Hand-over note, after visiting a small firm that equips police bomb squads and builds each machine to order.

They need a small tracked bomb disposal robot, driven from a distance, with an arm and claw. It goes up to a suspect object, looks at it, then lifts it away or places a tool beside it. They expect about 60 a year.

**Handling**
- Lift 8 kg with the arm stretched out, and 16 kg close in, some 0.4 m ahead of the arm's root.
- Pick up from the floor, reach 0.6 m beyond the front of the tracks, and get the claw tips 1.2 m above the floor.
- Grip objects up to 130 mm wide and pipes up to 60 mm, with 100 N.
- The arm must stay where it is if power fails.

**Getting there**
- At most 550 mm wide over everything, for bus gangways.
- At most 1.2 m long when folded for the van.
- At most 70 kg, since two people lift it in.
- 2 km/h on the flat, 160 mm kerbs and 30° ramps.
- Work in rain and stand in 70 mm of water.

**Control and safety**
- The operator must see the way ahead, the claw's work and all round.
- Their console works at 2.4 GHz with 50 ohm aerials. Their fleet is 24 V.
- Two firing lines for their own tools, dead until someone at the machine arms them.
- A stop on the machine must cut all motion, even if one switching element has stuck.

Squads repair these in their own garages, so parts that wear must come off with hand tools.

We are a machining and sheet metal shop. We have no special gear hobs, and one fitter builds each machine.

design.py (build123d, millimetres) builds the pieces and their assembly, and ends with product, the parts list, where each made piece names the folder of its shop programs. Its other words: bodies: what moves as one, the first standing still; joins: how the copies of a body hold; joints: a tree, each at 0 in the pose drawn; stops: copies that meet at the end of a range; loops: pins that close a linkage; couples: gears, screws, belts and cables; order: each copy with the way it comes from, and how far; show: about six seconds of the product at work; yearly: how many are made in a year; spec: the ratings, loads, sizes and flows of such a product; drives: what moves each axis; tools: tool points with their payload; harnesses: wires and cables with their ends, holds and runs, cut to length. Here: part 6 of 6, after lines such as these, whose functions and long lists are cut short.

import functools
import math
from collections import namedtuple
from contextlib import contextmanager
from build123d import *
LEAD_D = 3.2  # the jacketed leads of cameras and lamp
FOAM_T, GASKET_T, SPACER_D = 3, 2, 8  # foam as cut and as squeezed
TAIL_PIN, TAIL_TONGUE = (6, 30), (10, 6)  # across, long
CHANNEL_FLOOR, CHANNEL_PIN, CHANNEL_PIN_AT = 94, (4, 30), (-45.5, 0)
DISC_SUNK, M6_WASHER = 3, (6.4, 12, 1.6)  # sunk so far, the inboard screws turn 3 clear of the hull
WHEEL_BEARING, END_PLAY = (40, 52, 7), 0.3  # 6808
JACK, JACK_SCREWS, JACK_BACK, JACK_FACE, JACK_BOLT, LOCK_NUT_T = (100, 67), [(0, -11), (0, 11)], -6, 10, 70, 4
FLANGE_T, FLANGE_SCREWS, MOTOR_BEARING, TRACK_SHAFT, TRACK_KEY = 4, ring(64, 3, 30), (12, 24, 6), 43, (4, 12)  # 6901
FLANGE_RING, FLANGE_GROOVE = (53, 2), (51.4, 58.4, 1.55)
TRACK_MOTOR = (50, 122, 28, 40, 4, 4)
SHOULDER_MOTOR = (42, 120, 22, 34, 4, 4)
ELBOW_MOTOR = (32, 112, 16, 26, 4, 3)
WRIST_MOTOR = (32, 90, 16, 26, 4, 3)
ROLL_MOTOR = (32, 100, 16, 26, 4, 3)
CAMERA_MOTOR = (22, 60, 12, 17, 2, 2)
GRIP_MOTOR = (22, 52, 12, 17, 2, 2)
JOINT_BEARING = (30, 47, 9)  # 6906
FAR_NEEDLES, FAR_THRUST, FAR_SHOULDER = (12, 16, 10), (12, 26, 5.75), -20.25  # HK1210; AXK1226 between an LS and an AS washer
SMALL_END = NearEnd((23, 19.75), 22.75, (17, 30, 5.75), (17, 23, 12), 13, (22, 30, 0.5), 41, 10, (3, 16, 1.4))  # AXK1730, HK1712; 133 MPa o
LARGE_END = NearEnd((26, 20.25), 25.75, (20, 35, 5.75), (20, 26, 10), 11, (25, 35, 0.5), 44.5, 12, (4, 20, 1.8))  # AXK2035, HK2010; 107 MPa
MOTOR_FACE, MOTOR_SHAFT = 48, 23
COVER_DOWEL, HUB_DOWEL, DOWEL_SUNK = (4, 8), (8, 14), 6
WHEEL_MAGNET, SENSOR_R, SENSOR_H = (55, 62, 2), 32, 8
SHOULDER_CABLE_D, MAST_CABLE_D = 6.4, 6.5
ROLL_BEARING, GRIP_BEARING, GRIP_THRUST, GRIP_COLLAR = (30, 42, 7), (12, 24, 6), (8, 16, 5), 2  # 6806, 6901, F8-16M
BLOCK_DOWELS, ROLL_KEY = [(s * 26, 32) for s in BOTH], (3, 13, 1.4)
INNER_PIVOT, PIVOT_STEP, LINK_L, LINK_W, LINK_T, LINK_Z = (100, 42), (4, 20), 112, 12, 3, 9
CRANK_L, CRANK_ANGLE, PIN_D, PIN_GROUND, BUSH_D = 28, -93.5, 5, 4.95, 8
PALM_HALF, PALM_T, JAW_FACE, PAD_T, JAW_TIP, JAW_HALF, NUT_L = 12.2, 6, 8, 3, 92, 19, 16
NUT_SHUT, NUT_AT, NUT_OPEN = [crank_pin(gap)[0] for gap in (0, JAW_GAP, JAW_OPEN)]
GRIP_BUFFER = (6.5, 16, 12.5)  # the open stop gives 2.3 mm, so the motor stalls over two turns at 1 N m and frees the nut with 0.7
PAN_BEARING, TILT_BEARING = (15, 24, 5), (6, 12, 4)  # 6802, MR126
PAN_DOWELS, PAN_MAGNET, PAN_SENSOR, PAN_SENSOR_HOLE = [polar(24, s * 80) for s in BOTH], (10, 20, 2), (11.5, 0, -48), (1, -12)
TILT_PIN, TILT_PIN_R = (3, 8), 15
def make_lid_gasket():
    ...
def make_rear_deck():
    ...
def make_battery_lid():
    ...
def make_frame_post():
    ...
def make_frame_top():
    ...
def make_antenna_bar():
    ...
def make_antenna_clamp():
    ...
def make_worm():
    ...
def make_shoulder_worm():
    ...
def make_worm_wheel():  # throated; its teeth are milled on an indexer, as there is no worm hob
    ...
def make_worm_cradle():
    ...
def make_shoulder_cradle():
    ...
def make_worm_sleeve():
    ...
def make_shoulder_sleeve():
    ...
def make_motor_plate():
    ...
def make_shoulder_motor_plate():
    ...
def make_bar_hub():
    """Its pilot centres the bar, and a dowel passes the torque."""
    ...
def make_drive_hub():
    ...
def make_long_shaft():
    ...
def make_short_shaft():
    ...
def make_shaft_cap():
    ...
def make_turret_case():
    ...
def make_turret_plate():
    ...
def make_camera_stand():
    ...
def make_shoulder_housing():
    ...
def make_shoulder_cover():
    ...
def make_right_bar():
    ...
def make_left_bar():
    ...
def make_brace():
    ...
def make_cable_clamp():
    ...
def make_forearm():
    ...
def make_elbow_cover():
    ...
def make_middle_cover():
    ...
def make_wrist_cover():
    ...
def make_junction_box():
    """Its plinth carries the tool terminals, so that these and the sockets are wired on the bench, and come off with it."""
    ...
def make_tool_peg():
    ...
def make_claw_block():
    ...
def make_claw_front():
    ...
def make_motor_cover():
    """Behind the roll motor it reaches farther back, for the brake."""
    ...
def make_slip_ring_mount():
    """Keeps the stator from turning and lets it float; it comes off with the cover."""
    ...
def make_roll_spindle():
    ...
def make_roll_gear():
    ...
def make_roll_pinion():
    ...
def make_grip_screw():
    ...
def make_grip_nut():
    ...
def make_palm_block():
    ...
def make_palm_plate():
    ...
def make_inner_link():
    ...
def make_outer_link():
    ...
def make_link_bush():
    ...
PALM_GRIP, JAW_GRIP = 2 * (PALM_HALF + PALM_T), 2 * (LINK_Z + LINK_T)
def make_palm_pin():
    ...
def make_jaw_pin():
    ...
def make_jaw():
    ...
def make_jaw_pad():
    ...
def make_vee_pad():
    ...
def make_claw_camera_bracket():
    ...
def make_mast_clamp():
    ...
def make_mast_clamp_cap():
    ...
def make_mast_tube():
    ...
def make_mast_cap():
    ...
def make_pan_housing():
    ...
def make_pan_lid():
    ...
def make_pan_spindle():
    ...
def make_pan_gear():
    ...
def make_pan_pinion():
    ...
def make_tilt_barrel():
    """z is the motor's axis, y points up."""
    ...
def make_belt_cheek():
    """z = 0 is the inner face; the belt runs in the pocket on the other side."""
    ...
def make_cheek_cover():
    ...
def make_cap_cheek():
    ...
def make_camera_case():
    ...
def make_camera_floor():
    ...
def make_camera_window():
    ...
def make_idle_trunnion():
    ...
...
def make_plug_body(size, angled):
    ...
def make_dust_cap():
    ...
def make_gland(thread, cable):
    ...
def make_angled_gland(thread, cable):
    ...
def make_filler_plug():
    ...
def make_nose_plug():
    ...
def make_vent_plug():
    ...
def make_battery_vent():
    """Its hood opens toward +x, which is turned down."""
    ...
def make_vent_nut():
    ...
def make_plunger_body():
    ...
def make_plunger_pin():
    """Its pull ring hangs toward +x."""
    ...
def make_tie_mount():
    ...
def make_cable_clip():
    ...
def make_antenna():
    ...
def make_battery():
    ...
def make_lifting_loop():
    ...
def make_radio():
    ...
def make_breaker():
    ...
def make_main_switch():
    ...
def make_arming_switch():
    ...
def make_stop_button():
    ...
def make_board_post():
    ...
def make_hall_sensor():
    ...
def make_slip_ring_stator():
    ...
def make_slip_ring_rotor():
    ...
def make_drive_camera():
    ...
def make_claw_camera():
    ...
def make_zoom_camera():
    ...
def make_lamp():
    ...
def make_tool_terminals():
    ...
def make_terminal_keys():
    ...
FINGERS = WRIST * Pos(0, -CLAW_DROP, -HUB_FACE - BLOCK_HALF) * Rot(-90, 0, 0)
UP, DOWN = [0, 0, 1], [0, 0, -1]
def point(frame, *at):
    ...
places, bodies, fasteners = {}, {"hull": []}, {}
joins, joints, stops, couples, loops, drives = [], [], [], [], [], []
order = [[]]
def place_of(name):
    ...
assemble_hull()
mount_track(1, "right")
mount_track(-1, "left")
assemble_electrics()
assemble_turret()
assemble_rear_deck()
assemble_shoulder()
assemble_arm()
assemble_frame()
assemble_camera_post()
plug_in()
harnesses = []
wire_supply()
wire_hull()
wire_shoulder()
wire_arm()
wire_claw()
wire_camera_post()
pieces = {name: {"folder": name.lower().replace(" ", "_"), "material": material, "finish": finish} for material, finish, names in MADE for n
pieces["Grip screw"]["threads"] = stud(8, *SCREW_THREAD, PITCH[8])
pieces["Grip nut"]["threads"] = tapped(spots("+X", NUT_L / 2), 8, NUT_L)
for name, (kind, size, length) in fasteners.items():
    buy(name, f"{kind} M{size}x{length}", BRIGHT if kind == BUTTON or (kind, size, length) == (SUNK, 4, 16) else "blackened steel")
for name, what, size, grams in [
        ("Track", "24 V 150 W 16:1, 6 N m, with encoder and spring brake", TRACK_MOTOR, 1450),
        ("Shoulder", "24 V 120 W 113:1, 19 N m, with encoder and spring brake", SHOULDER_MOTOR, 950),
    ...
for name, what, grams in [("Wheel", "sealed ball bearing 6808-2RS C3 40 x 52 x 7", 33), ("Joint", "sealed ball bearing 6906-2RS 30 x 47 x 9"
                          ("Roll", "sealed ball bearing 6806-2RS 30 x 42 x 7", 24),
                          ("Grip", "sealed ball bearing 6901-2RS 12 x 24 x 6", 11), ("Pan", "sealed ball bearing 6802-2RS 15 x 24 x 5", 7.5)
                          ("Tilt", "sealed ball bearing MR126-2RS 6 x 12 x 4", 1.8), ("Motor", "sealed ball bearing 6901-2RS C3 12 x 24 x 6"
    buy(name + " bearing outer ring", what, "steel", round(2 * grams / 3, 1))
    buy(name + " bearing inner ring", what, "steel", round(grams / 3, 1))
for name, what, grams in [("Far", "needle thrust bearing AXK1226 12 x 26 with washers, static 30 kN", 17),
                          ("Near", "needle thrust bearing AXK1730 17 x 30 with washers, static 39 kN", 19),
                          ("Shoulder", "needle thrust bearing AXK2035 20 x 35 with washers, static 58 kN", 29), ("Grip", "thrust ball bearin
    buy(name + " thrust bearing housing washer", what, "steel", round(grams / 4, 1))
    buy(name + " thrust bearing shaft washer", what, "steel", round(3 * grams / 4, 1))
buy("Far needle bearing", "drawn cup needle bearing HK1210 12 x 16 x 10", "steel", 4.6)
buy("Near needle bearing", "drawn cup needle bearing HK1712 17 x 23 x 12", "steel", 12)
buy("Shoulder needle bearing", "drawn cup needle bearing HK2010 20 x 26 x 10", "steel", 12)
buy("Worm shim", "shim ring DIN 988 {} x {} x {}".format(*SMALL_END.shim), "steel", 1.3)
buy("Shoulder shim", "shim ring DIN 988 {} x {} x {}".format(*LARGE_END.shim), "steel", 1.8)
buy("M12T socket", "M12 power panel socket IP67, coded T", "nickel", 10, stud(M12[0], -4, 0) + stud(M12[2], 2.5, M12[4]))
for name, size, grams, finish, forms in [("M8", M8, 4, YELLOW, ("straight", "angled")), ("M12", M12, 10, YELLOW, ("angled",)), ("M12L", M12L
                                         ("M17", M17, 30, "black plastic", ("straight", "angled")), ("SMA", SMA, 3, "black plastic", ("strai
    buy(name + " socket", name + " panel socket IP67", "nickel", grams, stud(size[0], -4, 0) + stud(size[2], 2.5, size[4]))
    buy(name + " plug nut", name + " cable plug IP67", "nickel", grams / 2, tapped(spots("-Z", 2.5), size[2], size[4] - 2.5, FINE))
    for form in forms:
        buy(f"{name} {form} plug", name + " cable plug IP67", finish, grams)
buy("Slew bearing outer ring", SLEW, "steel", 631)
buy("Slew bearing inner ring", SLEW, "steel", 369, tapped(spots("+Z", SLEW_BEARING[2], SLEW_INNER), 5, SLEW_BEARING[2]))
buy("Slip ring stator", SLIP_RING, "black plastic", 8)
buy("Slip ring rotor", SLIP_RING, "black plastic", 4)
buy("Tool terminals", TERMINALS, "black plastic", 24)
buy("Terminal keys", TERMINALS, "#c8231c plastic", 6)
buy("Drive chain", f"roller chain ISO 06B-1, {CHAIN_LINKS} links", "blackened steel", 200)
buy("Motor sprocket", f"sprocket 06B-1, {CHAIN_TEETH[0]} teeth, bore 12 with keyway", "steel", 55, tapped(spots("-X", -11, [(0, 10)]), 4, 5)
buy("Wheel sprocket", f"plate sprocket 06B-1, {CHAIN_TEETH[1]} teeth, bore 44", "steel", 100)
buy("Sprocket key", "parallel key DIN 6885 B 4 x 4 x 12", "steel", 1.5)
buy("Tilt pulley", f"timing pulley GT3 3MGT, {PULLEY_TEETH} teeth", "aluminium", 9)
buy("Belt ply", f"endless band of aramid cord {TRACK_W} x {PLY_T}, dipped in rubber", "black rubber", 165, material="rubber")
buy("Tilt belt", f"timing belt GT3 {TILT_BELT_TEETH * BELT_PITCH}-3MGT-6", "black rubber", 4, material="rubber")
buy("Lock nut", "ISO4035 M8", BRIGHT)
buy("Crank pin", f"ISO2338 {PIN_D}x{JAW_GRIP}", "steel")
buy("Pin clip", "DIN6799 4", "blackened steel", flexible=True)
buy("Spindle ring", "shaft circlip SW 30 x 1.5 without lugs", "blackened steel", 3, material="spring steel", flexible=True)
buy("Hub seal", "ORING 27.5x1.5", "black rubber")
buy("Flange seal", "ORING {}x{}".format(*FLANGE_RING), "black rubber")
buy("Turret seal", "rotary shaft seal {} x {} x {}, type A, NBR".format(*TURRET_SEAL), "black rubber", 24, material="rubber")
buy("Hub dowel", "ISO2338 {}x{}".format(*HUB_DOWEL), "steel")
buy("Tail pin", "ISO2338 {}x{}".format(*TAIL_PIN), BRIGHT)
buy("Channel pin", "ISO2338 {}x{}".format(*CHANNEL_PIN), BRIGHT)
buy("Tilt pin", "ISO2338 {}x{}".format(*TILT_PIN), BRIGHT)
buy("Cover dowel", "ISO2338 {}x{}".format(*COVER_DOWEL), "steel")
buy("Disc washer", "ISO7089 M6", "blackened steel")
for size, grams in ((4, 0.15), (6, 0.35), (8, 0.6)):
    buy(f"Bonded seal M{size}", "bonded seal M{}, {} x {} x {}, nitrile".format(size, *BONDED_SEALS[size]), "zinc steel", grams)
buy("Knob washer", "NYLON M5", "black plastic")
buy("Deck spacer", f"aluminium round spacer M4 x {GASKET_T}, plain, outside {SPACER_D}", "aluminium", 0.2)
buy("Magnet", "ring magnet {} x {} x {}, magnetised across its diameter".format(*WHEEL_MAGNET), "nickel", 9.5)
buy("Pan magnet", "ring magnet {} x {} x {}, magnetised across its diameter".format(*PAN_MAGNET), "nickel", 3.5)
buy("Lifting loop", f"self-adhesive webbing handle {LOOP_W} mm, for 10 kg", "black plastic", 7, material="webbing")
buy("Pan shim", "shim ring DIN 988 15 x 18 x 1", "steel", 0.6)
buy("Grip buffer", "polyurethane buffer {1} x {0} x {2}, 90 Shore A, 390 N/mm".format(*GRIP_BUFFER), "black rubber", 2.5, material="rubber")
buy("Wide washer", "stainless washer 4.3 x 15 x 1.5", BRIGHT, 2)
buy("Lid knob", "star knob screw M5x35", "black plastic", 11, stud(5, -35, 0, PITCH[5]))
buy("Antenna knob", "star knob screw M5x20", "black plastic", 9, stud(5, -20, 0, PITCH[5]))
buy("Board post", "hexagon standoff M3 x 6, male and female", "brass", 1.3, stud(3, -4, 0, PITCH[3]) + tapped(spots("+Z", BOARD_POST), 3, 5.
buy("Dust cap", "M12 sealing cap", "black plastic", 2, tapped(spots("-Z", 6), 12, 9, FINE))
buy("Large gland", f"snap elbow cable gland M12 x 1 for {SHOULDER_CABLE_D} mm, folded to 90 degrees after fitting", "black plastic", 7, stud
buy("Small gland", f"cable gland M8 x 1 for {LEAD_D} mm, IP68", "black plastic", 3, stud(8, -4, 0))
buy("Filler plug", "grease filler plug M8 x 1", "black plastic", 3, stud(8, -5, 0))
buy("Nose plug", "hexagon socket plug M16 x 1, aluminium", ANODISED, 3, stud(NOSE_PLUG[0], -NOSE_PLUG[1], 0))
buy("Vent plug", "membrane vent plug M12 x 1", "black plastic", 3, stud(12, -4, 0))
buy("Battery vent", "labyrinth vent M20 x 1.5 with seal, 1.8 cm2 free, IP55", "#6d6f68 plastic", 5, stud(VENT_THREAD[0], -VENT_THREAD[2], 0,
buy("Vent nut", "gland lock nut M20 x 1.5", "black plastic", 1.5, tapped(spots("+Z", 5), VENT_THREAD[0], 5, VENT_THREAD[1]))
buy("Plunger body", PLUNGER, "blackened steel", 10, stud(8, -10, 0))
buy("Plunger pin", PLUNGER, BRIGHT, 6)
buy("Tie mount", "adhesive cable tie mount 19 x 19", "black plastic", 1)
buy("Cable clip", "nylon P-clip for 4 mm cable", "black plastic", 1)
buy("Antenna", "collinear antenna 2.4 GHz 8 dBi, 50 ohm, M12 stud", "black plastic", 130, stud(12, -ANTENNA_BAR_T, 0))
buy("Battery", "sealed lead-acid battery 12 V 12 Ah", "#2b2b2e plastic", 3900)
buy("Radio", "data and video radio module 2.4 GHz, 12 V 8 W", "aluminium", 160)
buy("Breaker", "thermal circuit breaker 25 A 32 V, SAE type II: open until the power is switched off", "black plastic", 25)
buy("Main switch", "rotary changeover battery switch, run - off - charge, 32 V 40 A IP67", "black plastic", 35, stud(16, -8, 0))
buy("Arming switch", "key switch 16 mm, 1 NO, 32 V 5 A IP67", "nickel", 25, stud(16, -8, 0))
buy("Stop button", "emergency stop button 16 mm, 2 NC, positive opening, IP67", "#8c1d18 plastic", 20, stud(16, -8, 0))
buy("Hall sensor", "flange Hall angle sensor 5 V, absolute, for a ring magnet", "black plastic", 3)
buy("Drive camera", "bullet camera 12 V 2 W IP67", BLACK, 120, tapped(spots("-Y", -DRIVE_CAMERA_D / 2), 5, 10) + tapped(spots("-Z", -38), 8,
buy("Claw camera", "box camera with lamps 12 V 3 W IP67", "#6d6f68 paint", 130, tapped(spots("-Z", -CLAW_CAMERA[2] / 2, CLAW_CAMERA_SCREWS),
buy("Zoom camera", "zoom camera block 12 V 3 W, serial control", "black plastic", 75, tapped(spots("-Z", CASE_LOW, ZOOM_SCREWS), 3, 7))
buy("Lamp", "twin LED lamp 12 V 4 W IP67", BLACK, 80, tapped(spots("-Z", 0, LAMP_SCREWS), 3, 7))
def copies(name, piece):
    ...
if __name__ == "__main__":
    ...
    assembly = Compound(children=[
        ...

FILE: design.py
        *copies("Turret plate", make_turret_plate()),  # Turret plate
        *copies("Drive hub", make_drive_hub()),  # Drive hub
        *copies("Short shaft", make_short_shaft()),  # Short shaft
        *copies("Turret case", make_turret_case()),  # Turret case
        *copies("Worm cradle", make_worm_cradle()),  # Worm cradle
        *copies("Worm", make_worm()),  # Worm
        *copies("Worm sleeve", make_worm_sleeve()),  # Worm sleeve
        *copies("Motor plate", make_motor_plate()),  # Motor plate
        *copies("Worm wheel", make_worm_wheel()),  # Worm wheel
        *copies("Shaft cap", make_shaft_cap()),  # Shaft cap
        *copies("Rear deck", make_rear_deck()),  # Rear deck
        *copies("Lid gasket", make_lid_gasket()),  # Lid gasket
        *copies("Battery lid", make_battery_lid()),  # Battery lid
        *copies("Frame post", make_frame_post()),  # Frame post
        *copies("Shoulder housing", make_shoulder_housing()),  # Shoulder housing
        *copies("Shoulder cradle", make_shoulder_cradle()),  # Shoulder cradle
        *copies("Shoulder worm", make_shoulder_worm()),  # Shoulder worm
        *copies("Shoulder sleeve", make_shoulder_sleeve()),  # Shoulder sleeve
        *copies("Shoulder motor plate", make_shoulder_motor_plate()),  # Shoulder motor plate
        *copies("Shoulder cover", make_shoulder_cover()),  # Shoulder cover
        *copies("Long shaft", make_long_shaft()),  # Long shaft
        *copies("Bar hub", make_bar_hub()),  # Bar hub
        *copies("Right bar", make_right_bar()),  # Right bar
        *copies("Brace", make_brace()),  # Brace
        *copies("Forearm", make_forearm()),  # Forearm
        *copies("Junction box", make_junction_box()),  # Junction box
        *copies("Tool peg", make_tool_peg()),  # Tool peg
        *copies("Arm board", make_arm_board()),  # Arm board
        *copies("Claw block", make_claw_block()),  # Claw block
        *copies("Roll pinion", make_roll_pinion()),  # Roll pinion
        *copies("Roll spindle", make_roll_spindle()),  # Roll spindle
        *copies("Claw front", make_claw_front()),  # Claw front
        *copies("Roll gear", make_roll_gear()),  # Roll gear
        *copies("Motor cover", make_motor_cover()),  # Motor cover
        *copies("Slip ring mount", make_slip_ring_mount()),  # Slip ring mount
        *copies("Grip screw", make_grip_screw()),  # Grip screw
        *copies("Palm block", make_palm_block()),  # Palm block
        *copies("Grip nut", make_grip_nut()),  # Grip nut
        *copies("Jaw", make_jaw()),  # Jaw
        *copies("Jaw pad", make_jaw_pad()),  # Jaw pad
        *copies("Vee pad", make_vee_pad()),  # Vee pad
        *copies("Link bush", make_link_bush()),  # Link bush
        *copies("Inner link", make_inner_link()),  # Inner link
        *copies("Outer link", make_outer_link()),  # Outer link
        *copies("Jaw pin", make_jaw_pin()),  # Jaw pin
        *copies("Palm plate", make_palm_plate()),  # Palm plate
        *copies("Palm pin", make_palm_pin()),  # Palm pin
        *copies("Claw camera bracket", make_claw_camera_bracket()),  # Claw camera bracket
        *copies("Elbow cover", make_elbow_cover()),  # Elbow cover
        *copies("Wrist cover", make_wrist_cover()),  # Wrist cover
        *copies("Middle cover", make_middle_cover()),  # Middle cover
        *copies("Left bar", make_left_bar()),  # Left bar
        *copies("Camera stand", make_camera_stand()),  # Camera stand
        *copies("Frame top", make_frame_top()),  # Frame top
        *copies("Antenna bar", make_antenna_bar()),  # Antenna bar
        *copies("Antenna clamp", make_antenna_clamp()),  # Antenna clamp
        *copies("Pan housing", make_pan_housing()),  # Pan housing
        *copies("Pan pinion", make_pan_pinion()),  # Pan pinion
        *copies("Pan lid", make_pan_lid()),  # Pan lid
        *copies("Pan spindle", make_pan_spindle()),  # Pan spindle
        *copies("Pan gear", make_pan_gear()),  # Pan gear
        *copies("Belt cheek", make_belt_cheek()),  # Belt cheek
        *copies("Tilt barrel", make_tilt_barrel()),  # Tilt barrel
        *copies("Camera case", make_camera_case()),  # Camera case
        *copies("Camera window", make_camera_window()),  # Camera window
        *copies("Drive trunnion", make_drive_trunnion()),  # Drive trunnion
        *copies("Idle trunnion", make_idle_trunnion()),  # Idle trunnion
        *copies("Camera floor", make_camera_floor()),  # Camera floor
        *copies("Cap cheek", make_cap_cheek()),  # Cap cheek
        *copies("Cheek cover", make_cheek_cover()),  # Cheek cover
        *copies("Mast tube", make_mast_tube()),  # Mast tube
        *copies("Mast clamp", make_mast_clamp()),  # Mast clamp
        *copies("Mast cap", make_mast_cap()),  # Mast cap
        *copies("Mast clamp cap", make_mast_clamp_cap()),  # Mast clamp cap
        *copies("Cable clamp", make_cable_clamp()),  # Cable clamp
        *copies("Bonded seal M6", make_ring(*BONDED_SEALS[6])),  # Bonded seal M6
        *copies("Battery vent", make_battery_vent()),  # Battery vent
        *copies("Vent nut", make_vent_nut()),  # Vent nut
        *copies("Channel pin", make_ring(0, *CHANNEL_PIN)),  # Channel pin
        *copies("Tail pin", make_ring(0, *TAIL_PIN)),  # Tail pin
        *copies("Wheel bearing outer ring", make_bearing_ring(WHEEL_BEARING, True)),  # Wheel bearing outer ring
        *copies("Wheel bearing inner ring", make_bearing_ring(WHEEL_BEARING, False)),  # Wheel bearing inner ring
        *copies("Motor bearing outer ring", make_bearing_ring(MOTOR_BEARING, True)),  # Motor bearing outer ring
        *copies("Motor bearing inner ring", make_bearing_ring(MOTOR_BEARING, False)),  # Motor bearing inner ring
        *copies("Lock nut", make_lock_nut()),  # Lock nut
        *copies("Wheel sprocket", make_wheel_sprocket()),  # Wheel sprocket
        *copies("Disc washer", make_ring(*M6_WASHER)),  # Disc washer
        *copies("Flange seal", make_o_ring(*FLANGE_RING)),  # Flange seal
        *copies("Track gearmotor", make_gearmotor(TRACK_MOTOR, 12)),  # Track gearmotor
        *copies("Track gearmotor shaft", make_motor_shaft(12, TRACK_SHAFT, TRACK_KEY, True)),  # Track gearmotor shaft
        *copies("Sprocket key", make_sprocket_key()),  # Sprocket key
        *copies("Motor sprocket", make_motor_sprocket()),  # Motor sprocket
        *copies("Drive chain", make_drive_chain()),  # Drive chain
        *copies("Wide washer", make_ring(4.3, 15, 1.5)),  # Wide washer
        *copies("Bonded seal M8", make_ring(*BONDED_SEALS[8])),  # Bonded seal M8
        *copies("Bonded seal M4", make_ring(*BONDED_SEALS[4])),  # Bonded seal M4
        *copies("Board post", make_board_post()),  # Board post
        *copies("Battery", make_battery()),  # Battery
        *copies("Lifting loop", make_lifting_loop()),  # Lifting loop
        *copies("Radio", make_radio()),  # Radio
        *copies("Breaker", make_breaker()),  # Breaker
        *copies("Tie mount", make_tie_mount()),  # Tie mount
        *copies("Deck spacer", make_ring(4.3, SPACER_D, GASKET_T)),  # Deck spacer
        *copies("Slew bearing outer ring", make_slew_ring(True)),  # Slew bearing outer ring
        *copies("Slew bearing inner ring", make_slew_ring(False)),  # Slew bearing inner ring
        *copies("Turret seal", make_turret_seal()),  # Turret seal
        *copies("Joint bearing outer ring", make_bearing_ring(JOINT_BEARING, True)),  # Joint bearing outer ring
        *copies("Joint bearing inner ring", make_bearing_ring(JOINT_BEARING, False)),  # Joint bearing inner ring
        *copies("Hall sensor", make_hall_sensor()),  # Hall sensor
        *copies("Hub dowel", make_ring(0, *HUB_DOWEL)),  # Hub dowel
        *copies("Far needle bearing", make_needle_bearing(FAR_NEEDLES)),  # Far needle bearing
        *copies("Near needle bearing", make_needle_bearing(SMALL_END.needles)),  # Near needle bearing
        *copies("Shoulder needle bearing", make_needle_bearing(LARGE_END.needles)),  # Shoulder needle bearing
        *copies("Far thrust bearing housing washer", make_thrust_race(FAR_THRUST, True)),  # Far thrust bearing housing washer
        *copies("Far thrust bearing shaft washer", make_thrust_race(FAR_THRUST, False)),  # Far thrust bearing shaft washer
        *copies("Near thrust bearing housing washer", make_thrust_race(SMALL_END.thrust, True)),  # Near thrust bearing housing washer
        *copies("Near thrust bearing shaft washer", make_thrust_race(SMALL_END.thrust, False)),  # Near thrust bearing shaft washer
        *copies("Shoulder thrust bearing housing washer", make_thrust_race(LARGE_END.thrust, True)),  # Shoulder thrust bearing housing washer
        *copies("Shoulder thrust bearing shaft washer", make_thrust_race(LARGE_END.thrust, False)),  # Shoulder thrust bearing shaft washer
        *copies("Worm shim", make_ring(*SMALL_END.shim)),  # Worm shim
        *copies("Shoulder shim", make_ring(*LARGE_END.shim)),  # Shoulder shim
        *copies("Wrist gearmotor", make_gearmotor(WRIST_MOTOR, SMALL_END.bore)),  # Wrist gearmotor
        *copies("Wrist gearmotor shaft", make_motor_shaft(SMALL_END.bore, MOTOR_SHAFT, SMALL_END.key)),  # Wrist gearmotor shaft
        *copies("Magnet", make_ring(*WHEEL_MAGNET)),  # Magnet
        *copies("Vent plug", make_vent_plug()),  # Vent plug
        *copies("M17 socket", make_socket(M17)),  # M17 socket
        *copies("M12 socket", make_socket(M12)),  # M12 socket
        *copies("M12L socket", make_socket(M12L)),  # M12L socket
        *copies("M12T socket", make_socket(M12)),  # M12T socket
        *copies("SMA socket", make_socket(SMA)),  # SMA socket
        *copies("Main switch", make_main_switch()),  # Main switch
        *copies("Arming switch", make_arming_switch()),  # Arming switch
        *copies("Stop button", make_stop_button()),  # Stop button
        *copies("Cable clip", make_cable_clip()),  # Cable clip
        *copies("Plunger body", make_plunger_body()),  # Plunger body
        *copies("Plunger pin", make_plunger_pin()),  # Plunger pin
        *copies("Knob washer", make_ring(5.3, 10, 1)),  # Knob washer
        *copies("Lid knob", make_knob_screw(35)),  # Lid knob
        *copies("Cover dowel", make_ring(0, *COVER_DOWEL)),  # Cover dowel
        *copies("Shoulder gearmotor", make_gearmotor(SHOULDER_MOTOR, LARGE_END.bore)),  # Shoulder gearmotor
        *copies("Shoulder gearmotor shaft", make_motor_shaft(LARGE_END.bore, MOTOR_SHAFT, LARGE_END.key)),  # Shoulder gearmotor shaft
        *copies("Large gland", make_angled_gland(12, SHOULDER_CABLE_D)),  # Large gland
        *copies("Small gland", make_gland(8, LEAD_D)),  # Small gland
        *copies("Filler plug", make_filler_plug()),  # Filler plug
        *copies("Hub seal", make_o_ring(27.5, 1.5)),  # Hub seal
        *copies("Dust cap", make_dust_cap()),  # Dust cap
        *copies("Nose plug", make_nose_plug()),  # Nose plug
        *copies("Tool terminals", make_tool_terminals()),  # Tool terminals
        *copies("Terminal keys", make_terminal_keys()),  # Terminal keys
        *copies("Elbow gearmotor", make_gearmotor(ELBOW_MOTOR, SMALL_END.bore)),  # Elbow gearmotor
        *copies("Elbow gearmotor shaft", make_motor_shaft(SMALL_END.bore, MOTOR_SHAFT, SMALL_END.key)),  # Elbow gearmotor shaft
        *copies("Roll gearmotor", make_gearmotor(ROLL_MOTOR, 8)),  # Roll gearmotor
        *copies("Roll gearmotor shaft", make_motor_shaft(8, 20, ROLL_KEY)),  # Roll gearmotor shaft
        *copies("Roll bearing outer ring", make_bearing_ring(ROLL_BEARING, True)),  # Roll bearing outer ring
        *copies("Roll bearing inner ring", make_bearing_ring(ROLL_BEARING, False)),  # Roll bearing inner ring
        *copies("Grip gearmotor", make_gearmotor(GRIP_MOTOR, 6)),  # Grip gearmotor
        *copies("Grip gearmotor shaft", make_motor_shaft(6, 13.5)),  # Grip gearmotor shaft
        *copies("Spindle ring", make_ring(28.6, 33.6, 1.5, 4)),  # Spindle ring
        *copies("Slip ring stator", make_slip_ring_stator()),  # Slip ring stator
        *copies("Slip ring rotor", make_slip_ring_rotor()),  # Slip ring rotor
        *copies("Grip bearing outer ring", make_bearing_ring(GRIP_BEARING, True)),  # Grip bearing outer ring
        *copies("Grip bearing inner ring", make_bearing_ring(GRIP_BEARING, False)),  # Grip bearing inner ring
        *copies("Grip thrust bearing housing washer", make_thrust_race(GRIP_THRUST, True)),  # Grip thrust bearing housing washer
        *copies("Grip thrust bearing shaft washer", make_thrust_race(GRIP_THRUST, False)),  # Grip thrust bearing shaft washer
        *copies("Grip buffer", make_ring(*GRIP_BUFFER)),  # Grip buffer
        *copies("Crank pin", make_ring(0, PIN_D, JAW_GRIP)),  # Crank pin
        *copies("Pin clip", make_ring(4, 9, 0.7, 3.3)),  # Pin clip
        *copies("Claw camera", make_claw_camera()),  # Claw camera
        *copies("Drive camera", make_drive_camera()),  # Drive camera
        *copies("M8 socket", make_socket(M8)),  # M8 socket
        *copies("Antenna knob", make_knob_screw(20)),  # Antenna knob
        *copies("Antenna", make_antenna()),  # Antenna
        *copies("Pan gearmotor", make_gearmotor(CAMERA_MOTOR, 6)),  # Pan gearmotor
        *copies("Pan gearmotor shaft", make_motor_shaft(6, 14)),  # Pan gearmotor shaft
        *copies("Pan bearing outer ring", make_bearing_ring(PAN_BEARING, True)),  # Pan bearing outer ring
        *copies("Pan bearing inner ring", make_bearing_ring(PAN_BEARING, False)),  # Pan bearing inner ring
        *copies("Pan shim", make_ring(15, 18, 1)),  # Pan shim
        *copies("Pan magnet", make_ring(*PAN_MAGNET)),  # Pan magnet
        *copies("Tilt pin", make_ring(0, *TILT_PIN)),  # Tilt pin
        *copies("Tilt bearing outer ring", make_bearing_ring(TILT_BEARING, True)),  # Tilt bearing outer ring
        *copies("Tilt bearing inner ring", make_bearing_ring(TILT_BEARING, False)),  # Tilt bearing inner ring
        *copies("Tilt gearmotor", make_gearmotor(CAMERA_MOTOR, 6)),  # Tilt gearmotor
        *copies("Tilt gearmotor shaft", make_motor_shaft(6, 14)),  # Tilt gearmotor shaft
        *copies("Lamp", make_lamp()),  # Lamp
        *copies("Zoom camera", make_zoom_camera()),  # Zoom camera
        *copies("Tilt pulley", make_tilt_pulley()),  # Tilt pulley
        *copies("Tilt belt", make_tilt_belt()),  # Tilt belt
        *copies("M17 plug nut", make_plug_nut(M17)),  # M17 plug nut
        *copies("M17 angled plug", make_plug_body(M17, True)),  # M17 angled plug
        *copies("M17 straight plug", make_plug_body(M17, False)),  # M17 straight plug
        *copies("SMA plug nut", make_plug_nut(SMA)),  # SMA plug nut
        *copies("SMA straight plug", make_plug_body(SMA, False)),  # SMA straight plug
        *copies("M8 plug nut", make_plug_nut(M8)),  # M8 plug nut
        *copies("M8 angled plug", make_plug_body(M8, True)),  # M8 angled plug
        *copies("M12 plug nut", make_plug_nut(M12)),  # M12 plug nut
        *copies("M12 angled plug", make_plug_body(M12, True)),  # M12 angled plug
        *copies("M12L plug nut", make_plug_nut(M12L)),  # M12L plug nut
        *copies("M12L angled plug", make_plug_body(M12L, True)),  # M12L angled plug
        *copies("M8 straight plug", make_plug_body(M8, False)),  # M8 straight plug
        *copies("Countersunk screw M3x8", make_screw(SUNK, 3, 8)),  # Countersunk screw M3x8
        *copies("Countersunk screw M3x10", make_screw(SUNK, 3, 10)),  # Countersunk screw M3x10
        *copies("Countersunk screw M4x8", make_screw(SUNK, 4, 8)),  # Countersunk screw M4x8
        *copies("Countersunk screw M4x10", make_screw(SUNK, 4, 10)),  # Countersunk screw M4x10
        *copies("Countersunk screw M4x12", make_screw(SUNK, 4, 12)),  # Countersunk screw M4x12
        *copies("Countersunk screw M4x16", make_screw(SUNK, 4, 16)),  # Countersunk screw M4x16
        *copies("Countersunk screw M5x20", make_screw(SUNK, 5, 20)),  # Countersunk screw M5x20
        *copies("Countersunk screw M6x70", make_screw(SUNK, 6, 70)),  # Countersunk screw M6x70
        *copies("Countersunk screw M8x20", make_screw(SUNK, 8, 20)),  # Countersunk screw M8x20
        *copies("Hexagon bolt M5x12", make_screw(BOLT, 5, 12)),  # Hexagon bolt M5x12
        *copies("Hexagon bolt M8x70", make_screw(BOLT, 8, JACK_BOLT)),  # Hexagon bolt M8x70
        *copies("Set screw M4x5", make_screw(GRUB, 4, 5)),  # Set screw M4x5
        *copies("Set screw M4x6", make_screw(GRUB, 4, 6)),  # Set screw M4x6
        *copies("Cap screw M2x6", make_screw(CAP, 2, 6)),  # Cap screw M2x6
        *copies("Cap screw M3x12", make_screw(CAP, 3, 12)),  # Cap screw M3x12
        *copies("Cap screw M3x60", make_screw(CAP, 3, 60)),  # Cap screw M3x60
        *copies("Cap screw M4x10", make_screw(CAP, 4, 10)),  # Cap screw M4x10
        *copies("Cap screw M4x12", make_screw(CAP, 4, 12)),  # Cap screw M4x12
        *copies("Cap screw M4x16", make_screw(CAP, 4, 16)),  # Cap screw M4x16
        *copies("Cap screw M4x100", make_screw(CAP, 4, 100)),  # Cap screw M4x100
        *copies("Cap screw M5x14", make_screw(CAP, 5, 14)),  # Cap screw M5x14
        *copies("Cap screw M5x16", make_screw(CAP, 5, 16)),  # Cap screw M5x16
        *copies("Cap screw M5x20", make_screw(CAP, 5, 20)),  # Cap screw M5x20
        *copies("Cap screw M5x70", make_screw(CAP, 5, 70)),  # Cap screw M5x70
        *copies("Cap screw M6x10", make_screw(CAP, 6, 10)),  # Cap screw M6x10
        *copies("Cap screw M6x16", make_screw(CAP, 6, 16)),  # Cap screw M6x16
        *copies("Cap screw M6x25", make_screw(CAP, 6, 25)),  # Cap screw M6x25
        *copies("Button screw M3x6", make_screw(BUTTON, 3, 6)),  # Button screw M3x6
        *copies("Button screw M3x8", make_screw(BUTTON, 3, 8)),  # Button screw M3x8
        *copies("Button screw M3x10", make_screw(BUTTON, 3, 10)),  # Button screw M3x10
        *copies("Button screw M4x6", make_screw(BUTTON, 4, 6)),  # Button screw M4x6
        *copies("Button screw M4x8", make_screw(BUTTON, 4, 8)),  # Button screw M4x8
        *copies("Button screw M6x16", make_screw(BUTTON, 6, 16)),  # Button screw M6x16
        *copies("Button screw M6x20", make_screw(BUTTON, 6, 20)),  # Button screw M6x20
        *copies("Button screw M8x50", make_screw(BUTTON, 8, 50)),  # Button screw M8x50
    ])

product = {
    "name": "Tracked bomb disposal robot",
    "yearly": 60,
    "pieces": pieces, "bodies": bodies, "joins": joins, "joints": joints, "stops": stops, "loops": loops, "couples": couples, "drives": drives,
    "harnesses": harnesses, "order": order[0],
    "tools": [{"on": "Jaw-1", "at": point(FINGERS, INNER_PIVOT[0] + LINK_L + JAW_TIP / 2, 0, 0), "payload_kg": 8}],
    "show": [
        {"move": {"right track": 360, "left track": 360, "grip": round(NUT_OPEN - NUT_AT - 0.5), "pan": 14, "tilt": 15}, "seconds": 1},
        {"move": {"shoulder": -58, "elbow": -12, "wrist": 5, "roll": 90, "tilt": -5}, "seconds": 1.5},
        {"move": {"grip": 5}, "seconds": 0.6},
        {"move": {"shoulder": -20, "elbow": 25, "wrist": -10, "roll": 0, "tilt": 35}, "seconds": 1.4},
        {"move": {"turret": -60, "pan": -30, "right track": 0, "left track": 0}, "seconds": 1.5},
    ],
    "spec": {"grams": 56000, "volts": 24, "loads": [{"on": "Jaw-1", "newtons": 156, "way": DOWN, "at": point(place_of("Jaw-1"), JAW_TIP / 2, -JAW_FACE, 0)}]},
}
